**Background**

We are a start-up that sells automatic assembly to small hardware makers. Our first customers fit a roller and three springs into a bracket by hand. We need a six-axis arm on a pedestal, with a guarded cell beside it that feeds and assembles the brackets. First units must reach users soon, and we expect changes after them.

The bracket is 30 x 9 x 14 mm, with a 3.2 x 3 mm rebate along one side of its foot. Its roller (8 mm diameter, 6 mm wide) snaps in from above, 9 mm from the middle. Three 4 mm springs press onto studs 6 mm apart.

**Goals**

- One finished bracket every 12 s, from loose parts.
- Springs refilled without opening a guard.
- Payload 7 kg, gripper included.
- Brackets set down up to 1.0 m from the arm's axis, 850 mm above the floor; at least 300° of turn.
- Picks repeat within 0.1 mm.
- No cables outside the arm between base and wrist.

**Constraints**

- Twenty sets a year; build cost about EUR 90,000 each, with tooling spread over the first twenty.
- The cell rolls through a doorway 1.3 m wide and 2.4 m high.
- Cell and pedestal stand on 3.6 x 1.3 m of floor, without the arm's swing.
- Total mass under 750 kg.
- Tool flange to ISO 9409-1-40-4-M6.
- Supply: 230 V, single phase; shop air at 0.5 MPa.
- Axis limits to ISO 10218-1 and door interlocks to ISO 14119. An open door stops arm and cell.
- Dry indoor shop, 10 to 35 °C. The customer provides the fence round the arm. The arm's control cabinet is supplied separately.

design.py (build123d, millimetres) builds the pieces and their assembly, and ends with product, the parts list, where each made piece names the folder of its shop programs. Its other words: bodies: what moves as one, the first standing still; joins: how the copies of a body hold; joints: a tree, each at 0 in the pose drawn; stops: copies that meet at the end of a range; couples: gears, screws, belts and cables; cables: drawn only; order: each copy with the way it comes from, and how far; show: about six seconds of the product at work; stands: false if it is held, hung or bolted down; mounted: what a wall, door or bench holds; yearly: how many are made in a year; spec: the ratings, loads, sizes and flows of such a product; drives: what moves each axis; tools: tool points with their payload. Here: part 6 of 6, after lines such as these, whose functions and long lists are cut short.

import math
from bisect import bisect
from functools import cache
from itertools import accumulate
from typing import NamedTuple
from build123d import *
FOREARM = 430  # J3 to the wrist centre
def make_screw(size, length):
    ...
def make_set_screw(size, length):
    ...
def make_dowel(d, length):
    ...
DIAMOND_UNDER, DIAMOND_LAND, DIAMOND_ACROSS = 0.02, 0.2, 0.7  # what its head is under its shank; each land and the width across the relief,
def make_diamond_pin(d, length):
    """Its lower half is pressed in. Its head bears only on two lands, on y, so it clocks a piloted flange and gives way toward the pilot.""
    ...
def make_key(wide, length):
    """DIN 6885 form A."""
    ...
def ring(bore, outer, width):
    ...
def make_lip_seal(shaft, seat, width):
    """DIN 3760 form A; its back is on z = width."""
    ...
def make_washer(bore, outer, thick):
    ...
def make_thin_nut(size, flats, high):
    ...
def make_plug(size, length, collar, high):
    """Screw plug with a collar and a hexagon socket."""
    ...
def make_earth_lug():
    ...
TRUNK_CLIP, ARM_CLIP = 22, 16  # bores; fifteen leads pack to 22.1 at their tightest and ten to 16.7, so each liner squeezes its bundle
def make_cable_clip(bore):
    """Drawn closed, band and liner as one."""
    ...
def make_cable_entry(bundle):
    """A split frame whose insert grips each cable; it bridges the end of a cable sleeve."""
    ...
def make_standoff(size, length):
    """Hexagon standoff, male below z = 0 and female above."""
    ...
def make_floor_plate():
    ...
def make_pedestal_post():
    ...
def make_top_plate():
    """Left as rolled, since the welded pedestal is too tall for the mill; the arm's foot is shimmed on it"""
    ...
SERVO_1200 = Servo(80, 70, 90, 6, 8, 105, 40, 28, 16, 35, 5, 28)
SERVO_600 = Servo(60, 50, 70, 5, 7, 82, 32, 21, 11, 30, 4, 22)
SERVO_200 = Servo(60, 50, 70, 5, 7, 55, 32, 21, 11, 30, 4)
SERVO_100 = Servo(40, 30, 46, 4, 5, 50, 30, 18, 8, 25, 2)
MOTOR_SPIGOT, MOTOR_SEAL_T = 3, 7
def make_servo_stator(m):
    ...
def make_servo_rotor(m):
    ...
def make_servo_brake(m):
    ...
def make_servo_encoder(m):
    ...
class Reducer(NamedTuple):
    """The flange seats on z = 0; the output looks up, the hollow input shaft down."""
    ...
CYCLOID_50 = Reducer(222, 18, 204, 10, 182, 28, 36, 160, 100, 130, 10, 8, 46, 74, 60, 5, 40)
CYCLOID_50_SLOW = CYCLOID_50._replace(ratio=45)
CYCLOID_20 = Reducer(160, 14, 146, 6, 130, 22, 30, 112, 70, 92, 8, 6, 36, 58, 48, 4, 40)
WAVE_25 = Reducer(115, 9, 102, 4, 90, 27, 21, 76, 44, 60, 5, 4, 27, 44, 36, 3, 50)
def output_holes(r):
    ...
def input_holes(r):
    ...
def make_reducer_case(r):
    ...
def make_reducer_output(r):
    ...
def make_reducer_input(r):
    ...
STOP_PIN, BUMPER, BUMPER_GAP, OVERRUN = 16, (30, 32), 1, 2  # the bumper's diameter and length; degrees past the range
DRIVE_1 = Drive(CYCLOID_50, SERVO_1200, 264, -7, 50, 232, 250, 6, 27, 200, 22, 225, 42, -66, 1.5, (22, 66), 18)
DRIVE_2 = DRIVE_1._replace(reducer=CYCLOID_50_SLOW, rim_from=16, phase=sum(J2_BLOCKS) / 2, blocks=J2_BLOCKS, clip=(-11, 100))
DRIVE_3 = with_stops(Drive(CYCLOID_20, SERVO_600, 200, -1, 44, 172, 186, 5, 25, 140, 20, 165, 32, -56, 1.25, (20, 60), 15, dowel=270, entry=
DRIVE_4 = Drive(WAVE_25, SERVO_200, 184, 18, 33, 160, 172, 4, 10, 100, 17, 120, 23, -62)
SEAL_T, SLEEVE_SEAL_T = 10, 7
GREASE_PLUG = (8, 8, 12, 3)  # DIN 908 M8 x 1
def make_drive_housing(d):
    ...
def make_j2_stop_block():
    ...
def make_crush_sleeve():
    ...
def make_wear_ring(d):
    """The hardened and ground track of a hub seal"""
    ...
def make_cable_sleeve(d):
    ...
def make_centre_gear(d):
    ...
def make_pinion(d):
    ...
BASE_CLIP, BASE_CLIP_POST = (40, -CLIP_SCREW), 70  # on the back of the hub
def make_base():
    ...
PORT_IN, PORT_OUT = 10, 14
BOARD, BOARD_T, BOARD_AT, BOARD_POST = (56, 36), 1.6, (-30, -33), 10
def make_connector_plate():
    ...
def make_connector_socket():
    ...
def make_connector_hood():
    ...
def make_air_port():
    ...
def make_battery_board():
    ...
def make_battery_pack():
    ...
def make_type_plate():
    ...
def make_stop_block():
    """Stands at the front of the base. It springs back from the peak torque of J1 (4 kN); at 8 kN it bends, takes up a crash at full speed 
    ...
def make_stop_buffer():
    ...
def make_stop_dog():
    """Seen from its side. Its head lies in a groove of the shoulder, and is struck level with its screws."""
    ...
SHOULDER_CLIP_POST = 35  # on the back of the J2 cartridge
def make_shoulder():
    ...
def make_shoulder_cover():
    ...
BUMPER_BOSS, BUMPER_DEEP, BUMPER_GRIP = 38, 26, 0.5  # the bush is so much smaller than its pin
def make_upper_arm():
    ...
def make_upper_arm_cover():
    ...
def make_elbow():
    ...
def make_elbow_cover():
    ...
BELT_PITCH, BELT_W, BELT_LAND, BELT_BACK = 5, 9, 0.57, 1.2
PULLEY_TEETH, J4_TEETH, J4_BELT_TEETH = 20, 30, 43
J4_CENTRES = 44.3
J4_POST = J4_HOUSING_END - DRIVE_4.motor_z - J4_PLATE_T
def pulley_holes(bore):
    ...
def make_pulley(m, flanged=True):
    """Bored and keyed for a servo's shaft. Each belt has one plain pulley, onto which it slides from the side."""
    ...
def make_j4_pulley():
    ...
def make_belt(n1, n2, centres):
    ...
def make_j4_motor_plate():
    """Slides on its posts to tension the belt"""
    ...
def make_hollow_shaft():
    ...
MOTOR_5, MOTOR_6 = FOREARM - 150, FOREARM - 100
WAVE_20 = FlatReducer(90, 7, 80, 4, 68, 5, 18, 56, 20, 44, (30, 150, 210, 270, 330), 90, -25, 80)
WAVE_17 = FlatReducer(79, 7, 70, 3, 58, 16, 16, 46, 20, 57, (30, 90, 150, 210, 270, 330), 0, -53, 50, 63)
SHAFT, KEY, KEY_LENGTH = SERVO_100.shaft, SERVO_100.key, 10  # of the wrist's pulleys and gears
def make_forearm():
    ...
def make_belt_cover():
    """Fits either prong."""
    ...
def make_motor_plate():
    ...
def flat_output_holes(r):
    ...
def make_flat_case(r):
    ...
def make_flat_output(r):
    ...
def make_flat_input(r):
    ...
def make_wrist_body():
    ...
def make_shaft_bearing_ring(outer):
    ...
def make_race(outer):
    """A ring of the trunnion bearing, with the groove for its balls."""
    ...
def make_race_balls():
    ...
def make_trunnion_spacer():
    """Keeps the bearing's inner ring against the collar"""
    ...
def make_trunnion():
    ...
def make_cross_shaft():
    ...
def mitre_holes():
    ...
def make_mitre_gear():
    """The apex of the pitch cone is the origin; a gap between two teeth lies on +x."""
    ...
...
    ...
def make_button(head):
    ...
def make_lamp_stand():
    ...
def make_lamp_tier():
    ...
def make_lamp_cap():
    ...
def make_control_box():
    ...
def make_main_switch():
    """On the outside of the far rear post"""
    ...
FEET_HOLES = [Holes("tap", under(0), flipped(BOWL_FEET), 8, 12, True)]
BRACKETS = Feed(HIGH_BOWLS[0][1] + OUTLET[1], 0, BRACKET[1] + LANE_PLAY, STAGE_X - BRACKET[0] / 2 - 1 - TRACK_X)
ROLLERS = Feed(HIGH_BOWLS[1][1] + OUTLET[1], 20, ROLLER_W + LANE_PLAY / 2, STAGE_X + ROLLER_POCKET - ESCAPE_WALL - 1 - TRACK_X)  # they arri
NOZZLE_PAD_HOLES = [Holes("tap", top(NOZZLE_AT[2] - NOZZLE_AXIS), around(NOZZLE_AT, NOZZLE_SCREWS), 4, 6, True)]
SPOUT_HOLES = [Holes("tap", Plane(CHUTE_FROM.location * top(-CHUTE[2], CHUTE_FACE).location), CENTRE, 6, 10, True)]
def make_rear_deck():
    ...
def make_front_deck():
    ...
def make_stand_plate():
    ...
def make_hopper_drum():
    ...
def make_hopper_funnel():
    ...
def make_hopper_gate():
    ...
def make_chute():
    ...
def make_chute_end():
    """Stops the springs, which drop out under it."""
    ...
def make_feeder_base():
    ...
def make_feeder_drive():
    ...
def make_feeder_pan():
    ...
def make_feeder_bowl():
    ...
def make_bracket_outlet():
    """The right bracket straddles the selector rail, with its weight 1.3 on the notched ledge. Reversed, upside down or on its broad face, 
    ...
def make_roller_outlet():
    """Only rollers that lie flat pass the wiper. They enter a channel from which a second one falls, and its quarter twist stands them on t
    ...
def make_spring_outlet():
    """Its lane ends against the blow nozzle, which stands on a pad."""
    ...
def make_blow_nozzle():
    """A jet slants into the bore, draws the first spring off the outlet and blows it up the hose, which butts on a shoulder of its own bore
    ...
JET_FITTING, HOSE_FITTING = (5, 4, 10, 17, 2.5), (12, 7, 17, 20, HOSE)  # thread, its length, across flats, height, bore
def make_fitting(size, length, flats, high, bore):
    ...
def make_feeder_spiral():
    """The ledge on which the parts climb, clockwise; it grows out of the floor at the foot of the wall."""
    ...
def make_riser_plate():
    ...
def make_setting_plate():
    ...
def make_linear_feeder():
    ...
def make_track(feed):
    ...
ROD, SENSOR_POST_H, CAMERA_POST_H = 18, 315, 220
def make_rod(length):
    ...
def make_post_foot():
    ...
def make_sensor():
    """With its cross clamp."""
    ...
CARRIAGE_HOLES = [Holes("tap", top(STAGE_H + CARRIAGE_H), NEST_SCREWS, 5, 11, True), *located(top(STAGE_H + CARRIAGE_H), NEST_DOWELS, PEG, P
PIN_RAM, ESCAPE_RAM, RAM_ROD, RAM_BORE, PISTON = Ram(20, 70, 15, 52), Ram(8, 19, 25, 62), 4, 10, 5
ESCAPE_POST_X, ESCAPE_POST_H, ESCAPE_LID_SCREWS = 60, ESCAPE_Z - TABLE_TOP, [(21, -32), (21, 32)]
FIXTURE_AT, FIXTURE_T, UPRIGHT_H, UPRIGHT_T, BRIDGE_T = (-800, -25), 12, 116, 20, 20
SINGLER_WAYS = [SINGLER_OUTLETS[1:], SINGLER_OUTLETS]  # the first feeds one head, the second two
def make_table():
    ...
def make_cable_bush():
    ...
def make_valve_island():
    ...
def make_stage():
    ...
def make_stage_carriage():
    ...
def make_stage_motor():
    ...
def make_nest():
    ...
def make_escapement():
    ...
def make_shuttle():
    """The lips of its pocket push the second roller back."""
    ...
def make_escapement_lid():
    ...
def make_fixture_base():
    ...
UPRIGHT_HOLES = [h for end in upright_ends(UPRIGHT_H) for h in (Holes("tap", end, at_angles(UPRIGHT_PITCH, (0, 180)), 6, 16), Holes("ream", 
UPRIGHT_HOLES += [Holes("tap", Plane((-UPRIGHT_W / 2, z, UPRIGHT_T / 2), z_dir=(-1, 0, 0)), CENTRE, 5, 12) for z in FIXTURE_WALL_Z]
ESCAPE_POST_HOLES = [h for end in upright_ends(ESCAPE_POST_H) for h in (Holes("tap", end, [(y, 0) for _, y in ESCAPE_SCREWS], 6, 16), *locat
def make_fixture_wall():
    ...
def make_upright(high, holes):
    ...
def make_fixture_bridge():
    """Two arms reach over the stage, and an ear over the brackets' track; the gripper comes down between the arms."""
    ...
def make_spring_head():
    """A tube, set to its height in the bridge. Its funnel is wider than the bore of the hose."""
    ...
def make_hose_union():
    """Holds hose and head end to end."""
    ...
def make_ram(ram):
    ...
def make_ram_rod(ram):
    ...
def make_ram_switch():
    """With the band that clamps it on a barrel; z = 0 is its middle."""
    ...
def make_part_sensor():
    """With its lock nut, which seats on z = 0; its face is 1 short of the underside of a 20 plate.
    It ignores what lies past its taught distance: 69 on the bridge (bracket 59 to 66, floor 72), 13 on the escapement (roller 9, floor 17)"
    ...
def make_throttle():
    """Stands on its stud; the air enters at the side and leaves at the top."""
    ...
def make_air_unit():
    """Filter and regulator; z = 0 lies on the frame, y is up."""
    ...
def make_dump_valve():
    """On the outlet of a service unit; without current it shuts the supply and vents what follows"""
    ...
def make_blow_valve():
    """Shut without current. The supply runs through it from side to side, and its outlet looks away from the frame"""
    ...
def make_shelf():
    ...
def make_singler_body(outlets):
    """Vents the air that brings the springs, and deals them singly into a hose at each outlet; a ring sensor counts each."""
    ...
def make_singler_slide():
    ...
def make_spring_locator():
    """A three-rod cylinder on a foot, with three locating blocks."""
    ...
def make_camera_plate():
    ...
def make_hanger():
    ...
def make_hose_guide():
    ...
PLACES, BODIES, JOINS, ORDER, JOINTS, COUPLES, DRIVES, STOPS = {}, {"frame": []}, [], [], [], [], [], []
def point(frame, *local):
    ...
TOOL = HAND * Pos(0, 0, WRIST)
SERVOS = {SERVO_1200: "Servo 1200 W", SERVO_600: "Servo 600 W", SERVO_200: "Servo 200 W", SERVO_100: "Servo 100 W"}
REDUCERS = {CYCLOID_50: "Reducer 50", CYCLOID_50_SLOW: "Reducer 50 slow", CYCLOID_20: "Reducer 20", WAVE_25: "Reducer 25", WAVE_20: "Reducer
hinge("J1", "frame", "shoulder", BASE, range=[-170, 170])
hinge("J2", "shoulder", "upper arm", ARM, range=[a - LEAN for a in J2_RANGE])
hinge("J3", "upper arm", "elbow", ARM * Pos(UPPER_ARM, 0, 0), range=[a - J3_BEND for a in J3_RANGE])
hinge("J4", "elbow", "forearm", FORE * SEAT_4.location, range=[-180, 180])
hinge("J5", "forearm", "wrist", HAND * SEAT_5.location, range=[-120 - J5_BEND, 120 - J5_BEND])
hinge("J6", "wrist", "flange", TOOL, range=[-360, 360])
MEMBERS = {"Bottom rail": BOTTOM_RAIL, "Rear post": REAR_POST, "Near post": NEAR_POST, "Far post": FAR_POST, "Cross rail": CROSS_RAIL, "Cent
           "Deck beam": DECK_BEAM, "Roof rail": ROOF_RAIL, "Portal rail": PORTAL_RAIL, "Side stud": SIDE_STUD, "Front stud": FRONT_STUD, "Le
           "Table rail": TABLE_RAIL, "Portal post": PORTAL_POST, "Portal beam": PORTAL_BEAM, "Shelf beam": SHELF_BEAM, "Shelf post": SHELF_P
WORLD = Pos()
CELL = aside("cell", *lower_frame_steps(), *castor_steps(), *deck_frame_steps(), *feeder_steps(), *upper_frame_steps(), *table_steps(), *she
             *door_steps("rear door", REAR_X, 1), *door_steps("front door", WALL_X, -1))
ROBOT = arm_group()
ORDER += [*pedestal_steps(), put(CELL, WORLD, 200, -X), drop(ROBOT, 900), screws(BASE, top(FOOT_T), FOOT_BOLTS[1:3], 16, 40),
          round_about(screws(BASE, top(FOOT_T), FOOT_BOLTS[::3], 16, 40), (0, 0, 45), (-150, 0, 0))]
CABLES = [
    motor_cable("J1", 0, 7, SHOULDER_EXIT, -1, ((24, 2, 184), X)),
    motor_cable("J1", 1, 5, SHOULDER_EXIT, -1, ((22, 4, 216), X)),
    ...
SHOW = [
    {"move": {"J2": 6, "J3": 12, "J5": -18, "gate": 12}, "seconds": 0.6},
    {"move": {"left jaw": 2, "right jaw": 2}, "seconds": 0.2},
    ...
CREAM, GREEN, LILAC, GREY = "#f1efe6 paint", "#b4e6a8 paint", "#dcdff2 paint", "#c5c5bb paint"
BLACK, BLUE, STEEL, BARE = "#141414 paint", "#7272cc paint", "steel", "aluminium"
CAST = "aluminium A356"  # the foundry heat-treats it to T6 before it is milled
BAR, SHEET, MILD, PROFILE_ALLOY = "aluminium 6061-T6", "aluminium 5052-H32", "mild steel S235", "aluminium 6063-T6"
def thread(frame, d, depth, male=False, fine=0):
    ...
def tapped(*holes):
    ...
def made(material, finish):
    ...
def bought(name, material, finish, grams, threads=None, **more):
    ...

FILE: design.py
def servo_parts(m, name, *grams):
    finishes = {"stator": "#2b2b2e paint", "rotor": STEEL, "brake": "#2b2b2e paint", "encoder": "#b02020 plastic", **({"seal": "black rubber"} if m.seal else {})}
    return {f"{SERVOS[m]} {part}": bought(name, "rubber NBR" if part == "seal" else "steel", finish, g) for (part, finish), g in zip(finishes.items(), grams)}


def reducer_parts(r, name, *grams):
    threads = [[], tapped(*output_holes(r)), tapped(*input_holes(r))] if isinstance(r, Reducer) else [[], tapped(*flat_output_holes(r)), []]
    return {f"{REDUCERS[r]} {part}": bought(name, "steel", STEEL, g, t) for part, g, t in zip(("case", "output", "input"), grams, threads)}


def standoff(size, length, grams):
    return bought(f"hexagon standoff M{size} x {length}, male and female", "steel", "zinc steel", grams, [thread(WORLD, size, min(size + 3, 9), True), thread(Pos(0, 0, length), size, 2 * size)])


def seal(shaft, seat, width, grams):
    return bought(f"rotary shaft seal {shaft} x {seat} x {width}, type A, nbr", "rubber NBR", "black rubber", grams)


def diamond_pin(d, length, grams):
    return bought(f"diamond locating pin {d} x {length}, press-fit shank m6, head {d - DIAMOND_UNDER:g}, hardened and ground", "steel", STEEL, grams)


def toothed_belt(teeth):
    return bought(f"timing belt round-tooth 5 mm, 9 wide, endless, {BELT_PITCH * teeth} long, {teeth} teeth", "rubber CR", "black rubber", round(teeth / 5), flexible=True)


RACE = "thin section bearing 50 x 65 x 7, radial, 6.1 kN"
CONNECTOR = "heavy-duty multipole connector size 16B, bulkhead housing and latched hood, 72 poles, 250 V 10 A"
SINGLE, SINGLER = (f"pneumatic spring escapement, one inlet and {ways} for hose 8 x 6, with ring sensor 24 V" for ways in ("one outlet", "two outlets"))
AIR_GRIPPER = "parallel gripper, air cylinder of bore 16, stroke 6"
FEEDER, HOPPER = "vibratory bowl feeder 250, clockwise, tooled for its part, 230 V 100 W", "spring separator with hopper, 230 V 60 W"
STAGE, TOWER = "ball screw stage 60 x 600, lead 10, with servo motor 100 W", "tower lamp, three tiers, 24 V 6 W"
PANEL_BOX, DOOR_HINGE = "operator box with emergency stop and two push buttons, 24 V", "profile hinge 60, for profiles 20 and 60"
AIR_SERVICE = "air service unit G1/4: shut-off valve, filter, regulator, gauge, bracket and 3/2 solenoid dump valve 24 V 2 W"
PIN_CYLINDER = "pin cylinder, bore 10, stroke 15, spring return, magnetic piston, nose M10, with push rod"
SMALL_CYLINDER, PRESS_CYLINDER = (f"miniature air cylinder, bore 10, stroke 25, spring return, magnetic piston, nose M10, {end}" for end in ("rod M4", "plain rod"))
PANELS = {"Panel under ledge": "under ledge", "Panel over ledge": "over ledge", "Rear side panel": "rear side", "Front side panel": "front side", "Front panel": "front",
          "Side wall": "side wall", "Back wall": "back wall", "Front wall": "front wall"}
PIECES = {
    "Floor plate": made(MILD, GREY),
    "Pedestal post": made(MILD, GREY),
    "Top plate": made(MILD, GREY),
    "Base": made(CAST, "#dfe1e6 paint"),
    "Shoulder": made(CAST, CREAM),
    "Shoulder cover": made("PA12", CREAM),
    "Upper arm": made(CAST, CREAM),
    "Upper arm cover": made(CAST, CREAM),
    "Elbow": made(CAST, CREAM),
    "Elbow cover": made("PA12", LILAC),
    "Forearm": made(CAST, CREAM),
    "Belt cover": made("PA12", CREAM),
    "Wrist body": made(BAR, CREAM),
    "J1 drive housing": made(BAR, GREEN),
    "J2 drive housing": made(BAR, GREEN),
    "J3 drive housing": made(BAR, GREEN),
    "J4 drive housing": made(BAR, GREEN),
    "Shoulder centre gear": made("alloy steel 42CrMo4", STEEL),

    "Elbow centre gear": made("alloy steel 42CrMo4", STEEL),
    "Shoulder pinion": made("alloy steel 42CrMo4", STEEL),
    "Elbow pinion": made("alloy steel 42CrMo4", STEEL),
    "Shoulder cable sleeve": made("steel C45", STEEL),
    "Elbow cable sleeve": made("steel C45", STEEL),
    "Forearm cable sleeve": made("acetal (POM)", "white plastic"),
    **{f"Wear ring {d.hub}": made("steel C45", STEEL) for d in (DRIVE_1, DRIVE_3, DRIVE_4)},
    "J4 pulley": made(BAR, BARE),
    "J4 motor plate": made(SHEET, BARE),
    "Hollow shaft": made(BAR, CREAM),
    "Wrist motor plate": made(SHEET, BARE),
    "Trunnion": made("steel C45", STEEL),
    "Trunnion spacer": made("steel C45", STEEL),
    "Cross shaft": made("steel C45", STEEL),
    "Tool flange": made("steel C45", "blackened steel"),
    "Tube holder": made(MILD, "zinc steel"),
    "Adapter seat": made(BAR, BARE),
    "Adapter plate": made(BAR, BARE),
    "Finger": made("steel C45", "blackened steel"),
    "Connector plate": made(SHEET, "#3a3a3e paint"),
    "Battery board": made("FR4", "green plastic"),
    "Type plate": made(SHEET, "#4a4a50 paint"),
    "Stop block": made("structural steel S355", "blackened steel"),
    "Stop dog": made("steel C45", "blackened steel"),
    "J2 stop block": made("steel C45", "blackened steel"),
    "Crush sleeve": made(PROFILE_ALLOY, BARE),
    "Stop buffer": bought("polyurethane end cap for flat bar 20 x 12", "TPU", "black rubber", 11),
    "Bumper": bought("polyurethane bush 15.5 x 30 x 32, 90 Shore A", "TPU", "black rubber", 19),
    **servo_parts(SERVO_1200, "AC servo motor 80 mm, 230 V 1200 W, 3.8 N m, with shaft seal, brake 24 V and absolute encoder", 2350, 850, 750, 150, 4),
    **servo_parts(SERVO_600, "AC servo motor 60 mm, 230 V 600 W, 1.9 N m, with shaft seal, brake 24 V and absolute encoder", 1150, 380, 400, 90, 3),
    **servo_parts(SERVO_200, "AC servo motor 60 mm, 230 V 200 W, 0.64 N m, with brake 24 V and absolute encoder", 620, 220, 400, 90),
    **servo_parts(SERVO_100, "AC servo motor 40 mm, 230 V 100 W, 0.32 N m, with brake 24 V and absolute encoder", 290, 100, 190, 50),
    **reducer_parts(CYCLOID_50, "hollow cycloidal reducer size 50, 40:1, 490 N m", 8600, 4700, 490),
    **reducer_parts(CYCLOID_50_SLOW, "hollow cycloidal reducer size 50, 45:1, 490 N m", 8600, 4700, 490),
    **reducer_parts(CYCLOID_20, "hollow cycloidal reducer size 20, 40:1, 200 N m", 3400, 1750, 300),
    **reducer_parts(WAVE_25, "hollow strain wave reducer size 25, 50:1, 39 N m", 1400, 480, 190),
    **reducer_parts(WAVE_20, "flat strain wave reducer size 20, 80:1, 24 N m", 520, 250, 11),
    **reducer_parts(WAVE_17, "strain wave reducer size 17, 50:1, 16 N m", 520, 140, 22),
    "Hub seal 200": seal(DRIVE_1.hub, DRIVE_1.seal, SEAL_T, 110),
    "Hub seal 140": seal(DRIVE_3.hub, DRIVE_3.seal, SEAL_T, 80),
    "Hub seal 100": seal(DRIVE_4.hub, DRIVE_4.seal, SEAL_T, 45),
    "Sleeve seal 42": seal(DRIVE_1.sleeve, DRIVE_1.sleeve + 10, SLEEVE_SEAL_T, 8),
    "Sleeve seal 32": seal(DRIVE_3.sleeve, DRIVE_3.sleeve + 10, SLEEVE_SEAL_T, 6),
    "Pulley 20 bore 11": bought("timing pulley HTD 5M, 20 teeth, two flanges, bore 11 with keyway", "aluminium", BARE, 26, tapped(*pulley_holes(SERVO_200.shaft))),
    "Pulley 20 bore 8": bought("timing pulley HTD 5M, 20 teeth, two flanges, bore 8 with keyway", "aluminium", BARE, 28, tapped(*pulley_holes(SHAFT))),
    "Plain pulley 20 bore 8": bought("timing pulley HTD 5M, 20 teeth, no flanges, bore 8 with keyway", "aluminium", BARE, 22, tapped(*pulley_holes(SHAFT))),
    "Diamond pin 3x10": diamond_pin(3, 10, 0.4),
    "Diamond pin 4x8": diamond_pin(4, 8, 0.6),
    "Diamond pin 6x12": diamond_pin(6, 12, 2.1),
    "Diamond pin 8x16": diamond_pin(8, 16, 4.9),
    "Key 2x10": bought("parallel key DIN6885 A 2 x 2 x 10, steel C45", "steel C45", STEEL, 0.3),
    "J4 belt": toothed_belt(J4_BELT_TEETH),
    "J5 belt": toothed_belt(PULLEY_TEETH + 2 * (FOREARM - MOTOR_5) // BELT_PITCH),
    "J6 belt": toothed_belt(PULLEY_TEETH + 2 * (FOREARM - MOTOR_6) // BELT_PITCH),
    "Mitre gear": bought("mitre gear, module 1, 20 teeth, bore 8 with keyway, hardened", "steel", STEEL, 18, tapped(*mitre_holes())),
    "Bearing 688 outer ring": {"bought": "BEARING 688"},
    "Bearing 688 inner ring": {"bought": "BEARING 688"},
    "Trunnion bearing outer ring": bought(RACE, "bearing steel 100Cr6", STEEL, 23.6),
    "Trunnion bearing inner ring": bought(RACE, "bearing steel 100Cr6", STEEL, 20.7),
    "Trunnion bearing balls": bought(RACE, "bearing steel 100Cr6", STEEL, 7),
    "Gripper body": bought(AIR_GRIPPER, "aluminium", BARE, 100, tapped(*GRIPPER_HOLES)),
    "Gripper jaw": bought(AIR_GRIPPER, "steel", STEEL, 8, tapped(*JAW_HOLES)),
    "Connector socket": bought(CONNECTOR, "aluminium", "#3a3a3e paint", 240),
    "Connector hood": bought(CONNECTOR, "aluminium", LILAC, 380),
    "Air port": bought("push-in bulkhead union M10, for tube 4", "brass", "nickel", 14, [thread(WORLD, 10, PORT_IN, True)]),
    "Battery pack": bought("encoder battery pack, two lithium cells 3.6 V 1.2 Ah in a closed holder, each with its fuse and lead", "ABS", "black plastic", 28),
    "Eye plug": bought("screw plug M12, hexagon socket", "steel", "blackened steel", 14, [thread(WORLD, 12, 10, True)]),
    "Grease plug": bought("screw plug DIN908 M8x1, steel, hexagon socket 4", MILD, "zinc steel", 5.1, [thread(WORLD, *GREASE_PLUG[:2], True, 1)]),
    "Sealing ring 8": bought("flat sealing ring DIN 7603 8 x 11.5 x 1, copper, for M8", "copper", "copper", 0.4),
    "Earth lug": bought("bare ring terminal 6 mm2, M6", "copper, tinned", "tin", 2.1),
    "Cable clip": bought(f"cushioned cable clamp for a {TRUNK_CLIP} mm bundle, long leg, M6", "steel", "zinc steel", 17),
    "Arm cable clip": bought(f"cushioned cable clamp for a {ARM_CLIP} mm bundle, long leg, M6", "steel", "zinc steel", 14),
    "Cable guide": bought(f"smooth nylon guide loop {TRUNK_CLIP}, M6, in which cables slide and turn", "PA6", "black plastic", 4),
    "Elbow cable entry": bought("split cable entry 72 x 36, with a strain relief insert for ten cables", "PA6", "black plastic", 22),
    "Forearm cable entry": bought("split cable entry 72 x 36, with a strain relief insert for six cables", "PA6", "black plastic", 25),
    "Thin nut M10": {"bought": "ISO4035 M10"},
    "Thin nut M4": {"bought": "ISO4035 M4"},
    "Thin nut M6": {"bought": "ISO4035 M6"},
    "Standoff M3x10": standoff(3, BOARD_POST, 2),
    "Standoff M5x45": standoff(5, J4_POST, 24),
    "Standoff M6x35": standoff(6, SHOULDER_CLIP_POST, 27),
    "Standoff M6x70": standoff(6, BASE_CLIP_POST, 54),
    **{name: made(PROFILE_ALLOY, BLACK) for name in MEMBERS},
    "Panel under ledge": made(MILD, BLUE),
    "Panel over ledge": made(MILD, BLUE),
    "Rear side panel": made(MILD, "#2c2ca4 paint"),
    "Front side panel": made(MILD, BLUE),
    "Front panel": made(MILD, BLUE),
    "Back panel": made(MILD, BLUE),
    "Side wall": made(SHEET, "#c8cacc paint"),
    "Back wall": made(SHEET, "#c8cacc paint"),
    "Front wall": made(SHEET, "#b6b6b6 paint"),
    **{f"{name} gasket": bought(f"panel gasket strip for slot 8, {2 * sum(OPENINGS[opening]):.0f} long", "rubber EPDM", "black rubber", round(0.2 * sum(OPENINGS[opening]))) for name, opening in PANELS.items()},
    "Castor plate": made(MILD, "zinc steel"),
    "Door stile": made(PROFILE_ALLOY, BLACK),
    "Door rail": made(PROFILE_ALLOY, BLACK),
    "Door pane": made("acrylic", "clear"),
    "Rear roof": made("acrylic", "clear"),
    "Filling grid": made("stainless steel 304", "stainless steel"),
    "Front roof": made("acrylic", "clear"),
    "Rear deck": made(BAR, BARE),
    "Front deck": made(BAR, BARE),
    "Stand plate": made(BAR, "#9a9a94 paint"),
    "Chute": made("stainless steel 304", "stainless steel"),
    "Chute end": made("stainless steel 304", "stainless steel"),
    "Blow nozzle": made(BAR, BARE),
    "Riser plate": made(BAR, BARE),
    "Setting plate": made(BAR, "#9cf58e paint"),
    "Track": made("steel C45", STEEL),
    "Roller track": made("steel C45", STEEL),
    "Escapement": made("steel C45", "blackened steel"),
    "Shuttle": made("brass C360", "brass"),
    "Escapement lid": made(BAR, BARE),
    "Escapement post": made(BAR, BARE),
    "Sensor post": made("stainless steel 303", "stainless steel"),
    "Camera post": made("stainless steel 303", "stainless steel"),
    "Table": made(BAR, "#c6fcc0 paint"),
    "Nest": made("steel C45", "blackened steel"),
    "Fixture base": made(BAR, "#8a8274 paint"),
    "Fixture upright": made(BAR, "#8a8274 paint"),
    "Fixture wall": made(BAR, "#8a8274 paint"),
    "Fixture bridge": made(BAR, "#8a8274 paint"),
    "Spring head": made("stainless steel 304", "stainless steel"),
    "Shelf": made(BAR, BARE),
    "Camera plate": made(BAR, BARE),
    "Hanger": made(BAR, "#b9855a paint"),
    "Hammer nut M6": bought("hammer nut for profile 60, slot 8, M6, steel", "steel", "zinc steel", 3.5, [thread(Pos(0, 0, -SLOT_LIP), 6, 5)]),
    "Hammer nut M4": bought("hammer nut for profile 20, slot 5, M4, steel", "steel", "zinc steel", 0.6, [thread(Pos(0, 0, -DOOR_LIP), 4, 2.5)]),
    "Joint plate": bought("profile connector plate for slot 8, 40 x 16 x 4, hole 9", "steel", "zinc steel", 18),
    "Earth plate": bought("toothed earthing plate 24 x 24 x 3, for M6", "steel", "zinc steel", 13),
    "Flange nut M12": bought("serrated flange nut M12, class 8, zinc plated, DIN 6923", "steel", "zinc steel", 22.3, [thread(Pos(0, 0, FLANGE_NUT_H), 12, FLANGE_NUT_H)]),
    "Post foot": bought("flanged foot clamp for rod 18", "aluminium", BARE, 55),
    "Corner bracket": bought("corner bracket 50 for profile 60", "aluminium", "#3c3c3a paint", 68),
    "Castor": bought("levelling castor 250 kg, stem M12", "steel", "#1c1c1c paint", 1900, [thread(Pos(0, 0, CASTOR_H + CASTOR_STEM), 12, CASTOR_STEM, True)]),
    "Hinge door leaf": bought(DOOR_HINGE, "zinc", "#55554a paint", 70),
    "Hinge frame leaf": bought(DOOR_HINGE, "zinc", "#55554a paint", 150),
    "Door handle": bought("bow handle 100", "PA6", "black plastic", 40),
    "Door catch": bought("magnetic door catch, 40 N", "PA6", "black plastic", 30),
    "Door strike": bought("strike plate 80 x 16 x 2, for two M4", "steel", "zinc steel", 19),
    "Door switch": bought("RFID safety switch, uniquely coded, ISO 14119 type 4, two safety outputs, 24 V", "PBT-GF30", "black plastic", 45),
    "Door actuator": bought("uniquely coded RFID actuator for a safety switch, with caps that seal its two M4", "PBT-GF30", "black plastic", 6),
    "Wall gland": bought("multiple cable gland M25, nylon, with an insert of four holes", "PA6", "black plastic", 20, [thread(WORLD, *WALL_GLAND, True, 1.5)]),
    "Gland nut": bought("lock nut M25 x 1.5, nylon", "PA6", "black plastic", 3, [thread(Pos(0, 0, 6), WALL_GLAND[0], 6, fine=1.5)]),
    "Cable bush": bought("cable bush for a 45 mm hole", "PA6", "black plastic", 5),
    "Washer M6": {"bought": "ISO7089 M6"},
    "Operator box": bought(PANEL_BOX, "steel", "#d4d8f4 paint", 4200, tapped(*BOX_HOLES)),
    "Control box": bought("control box with door, fuses, PLC with fieldbus, feeder drivers, stage drive, safety relay and power supply 230 V to 24 V 10 A", "steel", GREY, 12000),
    "Main switch": bought("enclosed main switch, two poles, 230 V 16 A, with a red handle for a padlock", "PC", "yellow plastic", 320),
    "Swivel post": bought("swivel post with foot, stem M24", "aluminium", "#d4d8f4 paint", 950, [thread(Pos(0, 0, BOX_Z + 2), 24, 22, True)]),
    "Stop button": bought(PANEL_BOX, "PA6", "red plastic", 60),
    "Push button": bought(PANEL_BOX, "PA6", "grey plastic", 40),
    "Lamp stand": bought(TOWER, "aluminium", BARE, 420),
    "Green lamp": bought(TOWER, "PC", "#7fe8d8 plastic", 60),
    "Yellow lamp": bought(TOWER, "PC", "#f4e61e plastic", 60),
    "Red lamp": bought(TOWER, "PC", "#e01414 plastic", 60),
    "Lamp cap": bought(TOWER, "PC", "grey plastic", 25),
    "Separator drum": bought(HOPPER, "steel", "#f0eedc paint", 16000, tapped(*SPOUT_HOLES)),
    "Separator hopper": bought(HOPPER, "stainless steel 304", "stainless steel", 1800),
    "Separator gate": bought(HOPPER, "stainless steel 304", "#d2fafa paint", 400),
    "Feeder base": bought(FEEDER, "cast iron", "#a8a298 paint", 11000, tapped(*FEET_HOLES)),
    "Feeder drive": bought(FEEDER, "steel", "#3cf032 paint", 9000),
    "Feeder pan": bought(FEEDER, "stainless steel 304", "#eee83c paint", 1800),
    "Feeder bowl": bought(FEEDER, "stainless steel 304", "stainless steel", 2600),
    "Feeder spiral": bought(FEEDER, "stainless steel 304", "#5ce8e8 paint", 720),
    "Linear feeder": bought("linear vibratory feeder on a stand, 230 V 25 W", "steel", "#a8a298 paint", 5500),
    "Bracket outlet": bought(FEEDER, "stainless steel 304", "stainless steel", 430),
    "Roller outlet": bought(FEEDER, "stainless steel 304", "stainless steel", 440),
    "Spring outlet": bought(FEEDER, "stainless steel 304", "stainless steel", 510, tapped(*NOZZLE_PAD_HOLES)),
    "Jet fitting": bought("straight air fitting M5, for tube 4", "brass", "nickel", 6, [thread(WORLD, *JET_FITTING[:2], True)]),
    "Hose fitting": bought("straight hose fitting M12 x 1.5, bored through for hose 8", "brass", "nickel", 28, [thread(WORLD, *HOSE_FITTING[:2], True, 1.5)]),
    "Hose union": bought("straight push-in union for tube 8, full bore, with a collet clamp at each end", "PBT-GF30", "black plastic", 6),
    "Part sensor": bought("laser sensor M8 x 1 with background suppression, switching distance taught from 5 to 80, 24 V, with lock nut", "stainless steel 303", "stainless steel", 18, [thread(WORLD, 8, BRIDGE_T - 1, True, 1)]),
    "Sensor": bought("optical sensor M12, 24 V, with cross clamp for rod 18", "aluminium", "#30343a paint", 120),
    "Valve island": bought("valve island, ten solenoid valves, 24 inputs and four outputs, 24 V", "aluminium", "#2a2a32 paint", 1900),
    "Stage": bought(STAGE, "aluminium", "#8c9096 paint", 3600),
    "Stage carriage": bought(STAGE, "aluminium", BARE, 420, tapped(*CARRIAGE_HOLES)),
    "Stage motor": bought(STAGE, "steel", "#e018d8 paint", 900),
    "Escapement cylinder": bought(SMALL_CYLINDER, "brass", "nickel", 45, [thread(WORLD, 10, ESCAPE_RAM.nose, True)]),
    "Escapement cylinder rod": bought(SMALL_CYLINDER, "stainless steel 303", "stainless steel", 9, [thread(Pos(0, 0, 10 - ESCAPE_RAM.reach), RAM_ROD, 10, True)]),
    "Press cylinder": bought(PRESS_CYLINDER, "brass", "nickel", 45, [thread(WORLD, 10, ESCAPE_RAM.nose, True)]),
    "Press cylinder rod": bought(PRESS_CYLINDER, "stainless steel 303", "stainless steel", 9),
    "Pin cylinder": bought(PIN_CYLINDER, "brass", "nickel", 40, [thread(WORLD, 10, PIN_RAM.nose, True)]),
    "Pin cylinder rod": bought(PIN_CYLINDER, "stainless steel 303", "stainless steel", 13),
    "Cylinder switch": bought("magnetic cylinder switch with two taught points, 24 V, with band clamp for barrel 15", "PA6", "black plastic", 8),
    "Blow valve": bought("2/2 solenoid valve, normally closed, 24 V 3 W, with bracket, through supply for tube 6 and outlet for tube 4", "aluminium", "#2a2a32 paint", 90),
    "Speed control": bought("in-line speed control valve for tube 4, on a stud M6", "PBT-GF30", "white plastic", 18, [thread(WORLD, 6, 8, True)]),
    "Air service unit": bought(AIR_SERVICE, "aluminium", "#b8b8b8 paint", 480),
    "Dump valve": bought(AIR_SERVICE, "aluminium", "#2a2a32 paint", 220),
    "Spring escapement": bought(SINGLER, "aluminium", "#4a4a4c paint", 1100),
    "Spring escapement slide": bought(SINGLER, "aluminium", "#f0eee6 paint", 200),
    "Single spring escapement": bought(SINGLE, "aluminium", "#4a4a4c paint", 1100),
    "Single spring escapement slide": bought(SINGLE, "aluminium", "#f0eee6 paint", 200),
    "Spring locator": bought("twin-rod cylinder 15 x 100, on a foot, with locating blocks", "aluminium", "#f0e6d2 paint", 750),
    "Hose guide": bought("hose guide roller with foot", "PA6", "#1e4a1e plastic", 70),
    **{name: {"bought": f"{standard} {name.split()[-1]}"} for name in PLACES for kind, standard in (("Screw", "ISO4762"), ("Set screw", "ISO4026"), ("Dowel", "ISO2338"), ("Stud", "ROD")) if name.startswith(kind)},
}
for name, piece in PIECES.items():
    if "bought" not in piece:
        piece["folder"] = name.lower().replace(" ", "_")


def copies(name, piece):
    return [at * piece for at in PLACES[name]]


if __name__ == "__main__":
    assembly = Compound(children=[
        *copies("Floor plate", make_floor_plate()),  # Floor plate
        *copies("Pedestal post", make_pedestal_post()),  # Pedestal post
        *copies("Top plate", make_top_plate()),  # Top plate
        *copies("Base", make_base()),  # Base
        *copies("Shoulder", make_shoulder()),  # Shoulder
        *copies("Shoulder cover", make_shoulder_cover()),  # Shoulder cover
        *copies("Upper arm", make_upper_arm()),  # Upper arm
        *copies("Upper arm cover", make_upper_arm_cover()),  # Upper arm cover
        *copies("Elbow", make_elbow()),  # Elbow
        *copies("Elbow cover", make_elbow_cover()),  # Elbow cover
        *copies("Forearm", make_forearm()),  # Forearm
        *copies("Belt cover", make_belt_cover()),  # Belt cover
        *copies("Wrist body", make_wrist_body()),  # Wrist body
        *copies("J1 drive housing", make_drive_housing(DRIVE_1)),  # J1 drive housing
        *copies("J2 drive housing", make_drive_housing(DRIVE_2)),  # J2 drive housing
        *copies("J3 drive housing", make_drive_housing(DRIVE_3)),  # J3 drive housing
        *copies("J4 drive housing", make_drive_housing(DRIVE_4)),  # J4 drive housing
        *copies("Shoulder centre gear", make_centre_gear(DRIVE_1)),  # Shoulder centre gear
        *copies("Elbow centre gear", make_centre_gear(DRIVE_3)),  # Elbow centre gear
        *copies("Shoulder pinion", make_pinion(DRIVE_1)),  # Shoulder pinion
        *copies("Elbow pinion", make_pinion(DRIVE_3)),  # Elbow pinion
        *copies("Shoulder cable sleeve", make_cable_sleeve(DRIVE_1)),  # Shoulder cable sleeve
        *copies("Elbow cable sleeve", make_cable_sleeve(DRIVE_3)),  # Elbow cable sleeve
        *copies("Forearm cable sleeve", make_cable_sleeve(DRIVE_4)),  # Forearm cable sleeve
        *copies("J4 pulley", make_j4_pulley()),  # J4 pulley
        *copies("J4 motor plate", make_j4_motor_plate()),  # J4 motor plate
        *copies("Hollow shaft", make_hollow_shaft()),  # Hollow shaft
        *copies("Wrist motor plate", make_motor_plate()),  # Wrist motor plate
        *copies("Trunnion", make_trunnion()),  # Trunnion
        *copies("Trunnion spacer", make_trunnion_spacer()),  # Trunnion spacer
        *copies("Cross shaft", make_cross_shaft()),  # Cross shaft
        *copies("Tool flange", make_tool_flange()),  # Tool flange
        *copies("Tube holder", make_tube_holder()),  # Tube holder
        *copies("Wear ring 200", make_wear_ring(DRIVE_1)),  # Wear ring 200
        *copies("Wear ring 140", make_wear_ring(DRIVE_3)),  # Wear ring 140
        *copies("Wear ring 100", make_wear_ring(DRIVE_4)),  # Wear ring 100
        *copies("Bumper", ring(STOP_PIN - BUMPER_GRIP, *BUMPER)),  # Bumper
        *copies("Adapter seat", make_adapter_seat()),  # Adapter seat
        *copies("Adapter plate", make_adapter_plate()),  # Adapter plate
        *copies("Finger", make_finger()),  # Finger
        *copies("Connector plate", make_connector_plate()),  # Connector plate
        *copies("Battery board", make_battery_board()),  # Battery board
        *copies("Type plate", make_type_plate()),  # Type plate
        *copies("Stop block", make_stop_block()),  # Stop block
        *copies("Stop dog", make_stop_dog()),  # Stop dog
        *copies("J2 stop block", make_j2_stop_block()),  # J2 stop block
        *copies("Crush sleeve", make_crush_sleeve()),  # Crush sleeve
        *copies("Stop buffer", make_stop_buffer()),  # Stop buffer
        *copies("Servo 1200 W stator", make_servo_stator(SERVO_1200)),  # Servo 1200 W stator
        *copies("Servo 1200 W rotor", make_servo_rotor(SERVO_1200)),  # Servo 1200 W rotor
        *copies("Servo 1200 W brake", make_servo_brake(SERVO_1200)),  # Servo 1200 W brake
        *copies("Servo 1200 W encoder", make_servo_encoder(SERVO_1200)),  # Servo 1200 W encoder
        *copies("Servo 1200 W seal", make_lip_seal(SERVO_1200.shaft, SERVO_1200.seal, MOTOR_SEAL_T)),  # Servo 1200 W seal
        *copies("Servo 600 W stator", make_servo_stator(SERVO_600)),  # Servo 600 W stator
        *copies("Servo 600 W rotor", make_servo_rotor(SERVO_600)),  # Servo 600 W rotor
        *copies("Servo 600 W brake", make_servo_brake(SERVO_600)),  # Servo 600 W brake
        *copies("Servo 600 W encoder", make_servo_encoder(SERVO_600)),  # Servo 600 W encoder
        *copies("Servo 600 W seal", make_lip_seal(SERVO_600.shaft, SERVO_600.seal, MOTOR_SEAL_T)),  # Servo 600 W seal
        *copies("Servo 200 W stator", make_servo_stator(SERVO_200)),  # Servo 200 W stator
        *copies("Servo 200 W rotor", make_servo_rotor(SERVO_200)),  # Servo 200 W rotor
        *copies("Servo 200 W brake", make_servo_brake(SERVO_200)),  # Servo 200 W brake
        *copies("Servo 200 W encoder", make_servo_encoder(SERVO_200)),  # Servo 200 W encoder
        *copies("Servo 100 W stator", make_servo_stator(SERVO_100)),  # Servo 100 W stator
        *copies("Servo 100 W rotor", make_servo_rotor(SERVO_100)),  # Servo 100 W rotor
        *copies("Servo 100 W brake", make_servo_brake(SERVO_100)),  # Servo 100 W brake
        *copies("Servo 100 W encoder", make_servo_encoder(SERVO_100)),  # Servo 100 W encoder
        *copies("Reducer 50 case", make_reducer_case(CYCLOID_50)),  # Reducer 50 case
        *copies("Reducer 50 output", make_reducer_output(CYCLOID_50)),  # Reducer 50 output
        *copies("Reducer 50 input", make_reducer_input(CYCLOID_50)),  # Reducer 50 input
        *copies("Reducer 50 slow case", make_reducer_case(CYCLOID_50_SLOW)),  # Reducer 50 slow case
        *copies("Reducer 50 slow output", make_reducer_output(CYCLOID_50_SLOW)),  # Reducer 50 slow output
        *copies("Reducer 50 slow input", make_reducer_input(CYCLOID_50_SLOW)),  # Reducer 50 slow input
        *copies("Reducer 20 case", make_reducer_case(CYCLOID_20)),  # Reducer 20 case
        *copies("Reducer 20 output", make_reducer_output(CYCLOID_20)),  # Reducer 20 output
        *copies("Reducer 20 input", make_reducer_input(CYCLOID_20)),  # Reducer 20 input
        *copies("Reducer 25 case", make_reducer_case(WAVE_25)),  # Reducer 25 case
        *copies("Reducer 25 output", make_reducer_output(WAVE_25)),  # Reducer 25 output
        *copies("Reducer 25 input", make_reducer_input(WAVE_25)),  # Reducer 25 input
        *copies("Reducer 20 flat case", make_flat_case(WAVE_20)),  # Reducer 20 flat case
        *copies("Reducer 20 flat output", make_flat_output(WAVE_20)),  # Reducer 20 flat output
        *copies("Reducer 20 flat input", make_flat_input(WAVE_20)),  # Reducer 20 flat input
        *copies("Reducer 17 flat case", make_flat_case(WAVE_17)),  # Reducer 17 flat case
        *copies("Reducer 17 flat output", make_flat_output(WAVE_17)),  # Reducer 17 flat output
        *copies("Reducer 17 flat input", make_flat_input(WAVE_17)),  # Reducer 17 flat input
        *copies("Hub seal 200", make_lip_seal(DRIVE_1.hub, DRIVE_1.seal, SEAL_T)),  # Hub seal 200
        *copies("Hub seal 140", make_lip_seal(DRIVE_3.hub, DRIVE_3.seal, SEAL_T)),  # Hub seal 140
        *copies("Hub seal 100", make_lip_seal(DRIVE_4.hub, DRIVE_4.seal, SEAL_T)),  # Hub seal 100
        *copies("Sleeve seal 42", make_lip_seal(DRIVE_1.sleeve, DRIVE_1.sleeve + 10, SLEEVE_SEAL_T)),  # Sleeve seal 42
        *copies("Sleeve seal 32", make_lip_seal(DRIVE_3.sleeve, DRIVE_3.sleeve + 10, SLEEVE_SEAL_T)),  # Sleeve seal 32
        *copies("Pulley 20 bore 11", make_pulley(SERVO_200)),  # Pulley 20 bore 11
        *copies("Pulley 20 bore 8", make_pulley(SERVO_100)),  # Pulley 20 bore 8
        *copies("Plain pulley 20 bore 8", make_pulley(SERVO_100, False)),  # Plain pulley 20 bore 8
        *copies("Key 2x10", make_key(KEY, KEY_LENGTH)),  # Key 2x10
        *copies("J4 belt", make_belt(J4_TEETH, PULLEY_TEETH, J4_CENTRES)),  # J4 belt
        *copies("J5 belt", make_belt(PULLEY_TEETH, PULLEY_TEETH, FOREARM - MOTOR_5)),  # J5 belt
        *copies("J6 belt", make_belt(PULLEY_TEETH, PULLEY_TEETH, FOREARM - MOTOR_6)),  # J6 belt
        *copies("Mitre gear", make_mitre_gear()),  # Mitre gear
        *copies("Bearing 688 outer ring", make_shaft_bearing_ring(True)),  # Bearing 688 outer ring
        *copies("Bearing 688 inner ring", make_shaft_bearing_ring(False)),  # Bearing 688 inner ring
        *copies("Trunnion bearing outer ring", make_race(True)),  # Trunnion bearing outer ring
        *copies("Trunnion bearing inner ring", make_race(False)),  # Trunnion bearing inner ring
        *copies("Trunnion bearing balls", make_race_balls()),  # Trunnion bearing balls
        *copies("Gripper body", make_gripper_body()),  # Gripper body
        *copies("Gripper jaw", make_gripper_jaw()),  # Gripper jaw
        *copies("Connector socket", make_connector_socket()),  # Connector socket
        *copies("Connector hood", make_connector_hood()),  # Connector hood
        *copies("Air port", make_air_port()),  # Air port
        *copies("Battery pack", make_battery_pack()),  # Battery pack
        *copies("Eye plug", make_plug(12, 10, 17, 4)),  # Eye plug
        *copies("Grease plug", make_plug(*GREASE_PLUG)),  # Grease plug
        *copies("Sealing ring 8", make_washer(8.2, 11.5, 1)),  # Sealing ring 8
        *copies("Earth lug", make_earth_lug()),  # Earth lug
        *copies("Cable clip", make_cable_clip(TRUNK_CLIP)),  # Cable clip
        *copies("Arm cable clip", make_cable_clip(ARM_CLIP)),  # Arm cable clip
        *copies("Cable guide", make_cable_clip(TRUNK_CLIP)),  # Cable guide
        *copies("Thin nut M10", make_thin_nut(10, 16, 5)),  # Thin nut M10
        *copies("Thin nut M4", make_thin_nut(4, 7, 2)),  # Thin nut M4
        *copies("Thin nut M6", make_thin_nut(6, 10, 3.2)),  # Thin nut M6
        *copies("Standoff M3x10", make_standoff(3, BOARD_POST)),  # Standoff M3x10
        *copies("Standoff M5x45", make_standoff(5, J4_POST)),  # Standoff M5x45
        *copies("Standoff M6x35", make_standoff(6, SHOULDER_CLIP_POST)),  # Standoff M6x35
        *copies("Standoff M6x70", make_standoff(6, BASE_CLIP_POST)),  # Standoff M6x70
        *copies("Elbow cable entry", make_cable_entry(17)),  # Elbow cable entry
        *copies("Forearm cable entry", make_cable_entry(12.4)),  # Forearm cable entry
        *copies("Joint plate", make_joint_plate()),  # Joint plate
        *copies("Earth plate", make_earth_plate()),  # Earth plate
        *copies("Flange nut M12", make_flange_nut()),  # Flange nut M12
        *copies("Stud M12x100", make_stud(100)),  # Stud M12x100
        *copies("Stud M12x150", make_stud(150)),  # Stud M12x150
        *copies("Post foot", make_post_foot()),  # Post foot
        *copies("Main switch", make_main_switch()),  # Main switch
        *copies("Bottom rail", make_member(BOTTOM_RAIL)),  # Bottom rail
        *copies("Rear post", make_member(REAR_POST)),  # Rear post
        *copies("Near post", make_member(NEAR_POST)),  # Near post
        *copies("Far post", make_member(FAR_POST)),  # Far post
        *copies("Cross rail", make_member(CROSS_RAIL)),  # Cross rail
        *copies("Centre rail", make_member(CENTRE_RAIL)),  # Centre rail
        *copies("Deck end rail", make_member(DECK_END_RAIL)),  # Deck end rail
        *copies("Deck side rail", make_member(DECK_SIDE_RAIL)),  # Deck side rail
        *copies("Deck beam", make_member(DECK_BEAM)),  # Deck beam
        *copies("Roof rail", make_member(ROOF_RAIL)),  # Roof rail
        *copies("Portal rail", make_member(PORTAL_RAIL)),  # Portal rail
        *copies("Side stud", make_member(SIDE_STUD)),  # Side stud
        *copies("Front stud", make_member(FRONT_STUD)),  # Front stud
        *copies("Ledge", make_member(LEDGE)),  # Ledge
        *copies("Mullion", make_member(MULLION)),  # Mullion

        *copies("Table leg", make_member(TABLE_LEG)),  # Table leg
        *copies("Centre leg", make_member(CENTRE_LEG)),  # Centre leg
        *copies("Table rail", make_member(TABLE_RAIL)),  # Table rail
        *copies("Portal post", make_member(PORTAL_POST)),  # Portal post
        *copies("Portal beam", make_member(PORTAL_BEAM)),  # Portal beam
        *copies("Shelf beam", make_member(SHELF_BEAM)),  # Shelf beam
        *copies("Shelf post", make_member(SHELF_POST)),  # Shelf post
        *copies("Stand leg", make_member(STAND_LEG)),  # Stand leg
        *copies("Stand rail", make_member(STAND_RAIL)),  # Stand rail
        *copies("Panel under ledge", make_panel("under ledge")),  # Panel under ledge
        *copies("Panel over ledge", make_panel("over ledge")),  # Panel over ledge
        *copies("Rear side panel", make_panel("rear side")),  # Rear side panel
        *copies("Front side panel", make_panel("front side")),  # Front side panel
        *copies("Front panel", make_panel("front")),  # Front panel
        *copies("Back panel", make_back_panel()),  # Back panel
        *copies("Side wall", make_panel("side wall")),  # Side wall
        *copies("Back wall", make_panel("back wall")),  # Back wall
        *copies("Front wall", make_panel("front wall")),  # Front wall
        *copies("Panel under ledge gasket", make_gasket("under ledge")),  # Panel under ledge gasket
        *copies("Panel over ledge gasket", make_gasket("over ledge")),  # Panel over ledge gasket
        *copies("Rear side panel gasket", make_gasket("rear side")),  # Rear side panel gasket
        *copies("Front side panel gasket", make_gasket("front side")),  # Front side panel gasket
        *copies("Front panel gasket", make_gasket("front")),  # Front panel gasket
        *copies("Side wall gasket", make_gasket("side wall")),  # Side wall gasket
        *copies("Back wall gasket", make_gasket("back wall")),  # Back wall gasket
        *copies("Front wall gasket", make_gasket("front wall")),  # Front wall gasket
        *copies("Castor plate", make_castor_plate()),  # Castor plate
        *copies("Door stile", make_door_stile()),  # Door stile
        *copies("Door rail", make_door_rail()),  # Door rail
        *copies("Door pane", make_door_pane()),  # Door pane
        *copies("Rear roof", make_rear_roof()),  # Rear roof
        *copies("Filling grid", make_filling_grid()),  # Filling grid
        *copies("Front roof", make_front_roof()),  # Front roof
        *copies("Rear deck", make_rear_deck()),  # Rear deck
        *copies("Front deck", make_front_deck()),  # Front deck
        *copies("Stand plate", make_stand_plate()),  # Stand plate
        *copies("Chute", make_chute()),  # Chute
        *copies("Riser plate", make_riser_plate()),  # Riser plate
        *copies("Setting plate", make_setting_plate()),  # Setting plate
        *copies("Track", make_track(BRACKETS)),  # Track
        *copies("Roller track", make_track(ROLLERS)),  # Roller track
        *copies("Chute end", make_chute_end()),  # Chute end
        *copies("Blow nozzle", make_blow_nozzle()),  # Blow nozzle
        *copies("Jet fitting", make_fitting(*JET_FITTING)),  # Jet fitting
        *copies("Hose fitting", make_fitting(*HOSE_FITTING)),  # Hose fitting
        *copies("Sensor post", make_rod(SENSOR_POST_H)),  # Sensor post
        *copies("Camera post", make_rod(CAMERA_POST_H)),  # Camera post
        *copies("Table", make_table()),  # Table
        *copies("Nest", make_nest()),  # Nest
        *copies("Fixture base", make_fixture_base()),  # Fixture base
        *copies("Fixture upright", make_upright(UPRIGHT_H, UPRIGHT_HOLES)),  # Fixture upright
        *copies("Fixture wall", make_fixture_wall()),  # Fixture wall
        *copies("Fixture bridge", make_fixture_bridge()),  # Fixture bridge
        *copies("Spring head", make_spring_head()),  # Spring head
        *copies("Shelf", make_shelf()),  # Shelf
        *copies("Camera plate", make_camera_plate()),  # Camera plate
        *copies("Hanger", make_hanger()),  # Hanger
        *copies("Hammer nut M6", make_hammer_nut(6)),  # Hammer nut M6
        *copies("Hammer nut M4", make_hammer_nut(4)),  # Hammer nut M4
        *copies("Corner bracket", make_corner_bracket()),  # Corner bracket
        *copies("Castor", make_castor()),  # Castor
        *copies("Hinge door leaf", make_hinge_leaf(True)),  # Hinge door leaf
        *copies("Hinge frame leaf", make_hinge_leaf(False)),  # Hinge frame leaf
        *copies("Door handle", make_door_handle()),  # Door handle
        *copies("Door catch", make_door_catch()),  # Door catch
        *copies("Door strike", make_door_strike()),  # Door strike
        *copies("Door switch", make_door_switch()),  # Door switch
        *copies("Door actuator", make_door_actuator()),  # Door actuator
        *copies("Wall gland", make_wall_gland()),  # Wall gland
        *copies("Gland nut", make_thin_nut(WALL_GLAND[0], 32, 6)),  # Gland nut
        *copies("Cable bush", make_cable_bush()),  # Cable bush
        *copies("Washer M6", make_washer(6.4, 12, WASHER_T)),  # Washer M6
        *copies("Operator box", make_operator_box()),  # Operator box
        *copies("Control box", make_control_box()),  # Control box
        *copies("Swivel post", make_swivel_post()),  # Swivel post
        *copies("Stop button", make_button(40)),  # Stop button
        *copies("Push button", make_button(26)),  # Push button
        *copies("Lamp stand", make_lamp_stand()),  # Lamp stand
        *copies("Green lamp", make_lamp_tier()),  # Green lamp
        *copies("Yellow lamp", make_lamp_tier()),  # Yellow lamp
        *copies("Red lamp", make_lamp_tier()),  # Red lamp
        *copies("Lamp cap", make_lamp_cap()),  # Lamp cap
        *copies("Separator drum", make_hopper_drum()),  # Separator drum
        *copies("Separator hopper", make_hopper_funnel()),  # Separator hopper
        *copies("Separator gate", make_hopper_gate()),  # Separator gate
        *copies("Feeder base", make_feeder_base()),  # Feeder base
        *copies("Feeder drive", make_feeder_drive()),  # Feeder drive
        *copies("Feeder pan", make_feeder_pan()),  # Feeder pan
        *copies("Feeder bowl", make_feeder_bowl()),  # Feeder bowl
        *copies("Bracket outlet", make_bracket_outlet()),  # Bracket outlet
        *copies("Roller outlet", make_roller_outlet()),  # Roller outlet
        *copies("Spring outlet", make_spring_outlet()),  # Spring outlet
        *copies("Feeder spiral", make_feeder_spiral()),  # Feeder spiral
        *copies("Linear feeder", make_linear_feeder()),  # Linear feeder
        *copies("Sensor", make_sensor()),  # Sensor
        *copies("Valve island", make_valve_island()),  # Valve island
        *copies("Stage", make_stage()),  # Stage
        *copies("Stage carriage", make_stage_carriage()),  # Stage carriage
        *copies("Stage motor", make_stage_motor()),  # Stage motor
        *copies("Escapement", make_escapement()),  # Escapement
        *copies("Shuttle", make_shuttle()),  # Shuttle
        *copies("Escapement lid", make_escapement_lid()),  # Escapement lid
        *copies("Escapement post", make_upright(ESCAPE_POST_H, ESCAPE_POST_HOLES)),  # Escapement post
        *copies("Escapement cylinder", make_ram(ESCAPE_RAM)),  # Escapement cylinder
        *copies("Escapement cylinder rod", make_ram_rod(ESCAPE_RAM)),  # Escapement cylinder rod
        *copies("Press cylinder", make_ram(ESCAPE_RAM)),  # Press cylinder
        *copies("Press cylinder rod", make_ram_rod(ESCAPE_RAM)),  # Press cylinder rod
        *copies("Pin cylinder", make_ram(PIN_RAM)),  # Pin cylinder
        *copies("Pin cylinder rod", make_ram_rod(PIN_RAM)),  # Pin cylinder rod
        *copies("Cylinder switch", make_ram_switch()),  # Cylinder switch
        *copies("Blow valve", make_blow_valve()),  # Blow valve
        *copies("Part sensor", make_part_sensor()),  # Part sensor
        *copies("Hose union", make_hose_union()),  # Hose union
        *copies("Dump valve", make_dump_valve()),  # Dump valve
        *copies("Speed control", make_throttle()),  # Speed control
        *copies("Air service unit", make_air_unit()),  # Air service unit
        *copies("Spring escapement", make_singler_body(SINGLER_WAYS[1])),  # Spring escapement
        *copies("Spring escapement slide", make_singler_slide()),  # Spring escapement slide
        *copies("Single spring escapement", make_singler_body(SINGLER_WAYS[0])),  # Single spring escapement
        *copies("Single spring escapement slide", make_singler_slide()),  # Single spring escapement slide
        *copies("Spring locator", make_spring_locator()),  # Spring locator
        *copies("Hose guide", make_hose_guide()),  # Hose guide
        *copies("Diamond pin 3x10", make_diamond_pin(3, 10)),  # Diamond pin 3x10
        *copies("Diamond pin 4x8", make_diamond_pin(4, 8)),  # Diamond pin 4x8
        *copies("Diamond pin 6x12", make_diamond_pin(6, 12)),  # Diamond pin 6x12
        *copies("Diamond pin 8x16", make_diamond_pin(8, 16)),  # Diamond pin 8x16
        *copies("Dowel 3x10", make_dowel(3, 10)),  # Dowel 3x10
        *copies("Dowel 4x10", make_dowel(4, 10)),  # Dowel 4x10
        *copies("Dowel 5x12", make_dowel(5, 12)),  # Dowel 5x12
        *copies("Dowel 6x14", make_dowel(6, 14)),  # Dowel 6x14
        *copies("Dowel 6x16", make_dowel(6, 16)),  # Dowel 6x16
        *copies("Dowel 8x16", make_dowel(8, 16)),  # Dowel 8x16
        *copies("Dowel 10x24", make_dowel(10, 24)),  # Dowel 10x24
        *copies("Dowel 16x40", make_dowel(16, 40)),  # Dowel 16x40
        *copies("Dowel 16x60", make_dowel(16, 60)),  # Dowel 16x60
        *copies("Screw M3x6", make_screw(3, 6)),  # Screw M3x6
        *copies("Screw M3x8", make_screw(3, 8)),  # Screw M3x8
        *copies("Screw M3x10", make_screw(3, 10)),  # Screw M3x10
        *copies("Screw M3x12", make_screw(3, 12)),  # Screw M3x12
        *copies("Screw M3x16", make_screw(3, 16)),  # Screw M3x16
        *copies("Screw M3x20", make_screw(3, 20)),  # Screw M3x20
        *copies("Screw M4x6", make_screw(4, 6)),  # Screw M4x6
        *copies("Screw M4x8", make_screw(4, 8)),  # Screw M4x8
        *copies("Screw M4x10", make_screw(4, 10)),  # Screw M4x10
        *copies("Screw M4x12", make_screw(4, 12)),  # Screw M4x12
        *copies("Screw M4x14", make_screw(4, 14)),  # Screw M4x14
        *copies("Screw M4x16", make_screw(4, 16)),  # Screw M4x16
        *copies("Screw M4x20", make_screw(4, 20)),  # Screw M4x20
        *copies("Screw M4x25", make_screw(4, 25)),  # Screw M4x25
        *copies("Screw M4x35", make_screw(4, 35)),  # Screw M4x35
        *copies("Screw M5x12", make_screw(5, 12)),  # Screw M5x12
        *copies("Screw M5x16", make_screw(5, 16)),  # Screw M5x16
        *copies("Screw M5x20", make_screw(5, 20)),  # Screw M5x20
        *copies("Screw M5x25", make_screw(5, 25)),  # Screw M5x25
        *copies("Screw M5x30", make_screw(5, 30)),  # Screw M5x30
        *copies("Screw M5x35", make_screw(5, 35)),  # Screw M5x35
        *copies("Screw M6x10", make_screw(6, 10)),  # Screw M6x10
        *copies("Screw M6x12", make_screw(6, 12)),  # Screw M6x12
        *copies("Screw M6x14", make_screw(6, 14)),  # Screw M6x14
        *copies("Screw M6x16", make_screw(6, 16)),  # Screw M6x16
        *copies("Screw M6x18", make_screw(6, 18)),  # Screw M6x18
        *copies("Screw M6x20", make_screw(6, 20)),  # Screw M6x20
        *copies("Screw M6x25", make_screw(6, 25)),  # Screw M6x25
        *copies("Screw M6x30", make_screw(6, 30)),  # Screw M6x30
        *copies("Screw M6x40", make_screw(6, 40)),  # Screw M6x40
        *copies("Screw M8x20", make_screw(8, 20)),  # Screw M8x20
        *copies("Screw M8x25", make_screw(8, 25)),  # Screw M8x25
        *copies("Screw M8x30", make_screw(8, 30)),  # Screw M8x30
        *copies("Screw M8x35", make_screw(8, 35)),  # Screw M8x35
        *copies("Screw M8x45", make_screw(8, 45)),  # Screw M8x45
        *copies("Screw M10x35", make_screw(10, 35)),  # Screw M10x35
        *copies("Screw M10x40", make_screw(10, 40)),  # Screw M10x40
        *copies("Screw M16x40", make_screw(16, 40)),  # Screw M16x40
        *copies("Set screw M3x5", make_set_screw(3, 5)),  # Set screw M3x5
        *copies("Set screw M5x8", make_set_screw(5, 8)),  # Set screw M5x8
    ])

product = {
    "name": "Six-axis arm with roller-bracket assembly cell",
    "yearly": 20,
    "pieces": PIECES,
    "bodies": BODIES,
    "joins": JOINS,
    "joints": JOINTS,
    "stops": STOPS,
    "couples": COUPLES,
    "drives": DRIVES,
    "tools": [{"on": "Tool flange-1", "at": point(TOOL, 0, 0, 0), "payload_kg": 7}],
    "cables": CABLES,
    "order": ORDER,
    "show": SHOW,
    "stands": False,
    "mounted": ["Floor plate-1", *[f"Castor-{k + 1}" for k in range(len(PLACES["Castor"]))]],  # the floor plate is anchored; the cell only stands on its levelling feet
    "spec": {"grams": 670000, "volts": 230, "mates": [["Tool flange-1", "PCD 40"]],  # the mass is an estimate: arm 100 kg, pedestal 120 kg, cell 450 kg
             "flows": [{"of": "air", "bar": 2, "in": point(jet, 0, 0, JET_FITTING[3] - 1), "out": point(hose, 0, 0, HOSE_FITTING[3] - 1), "bore": 1.5} for jet, hose in zip(PLACES["Jet fitting"], PLACES["Hose fitting"])]},
}
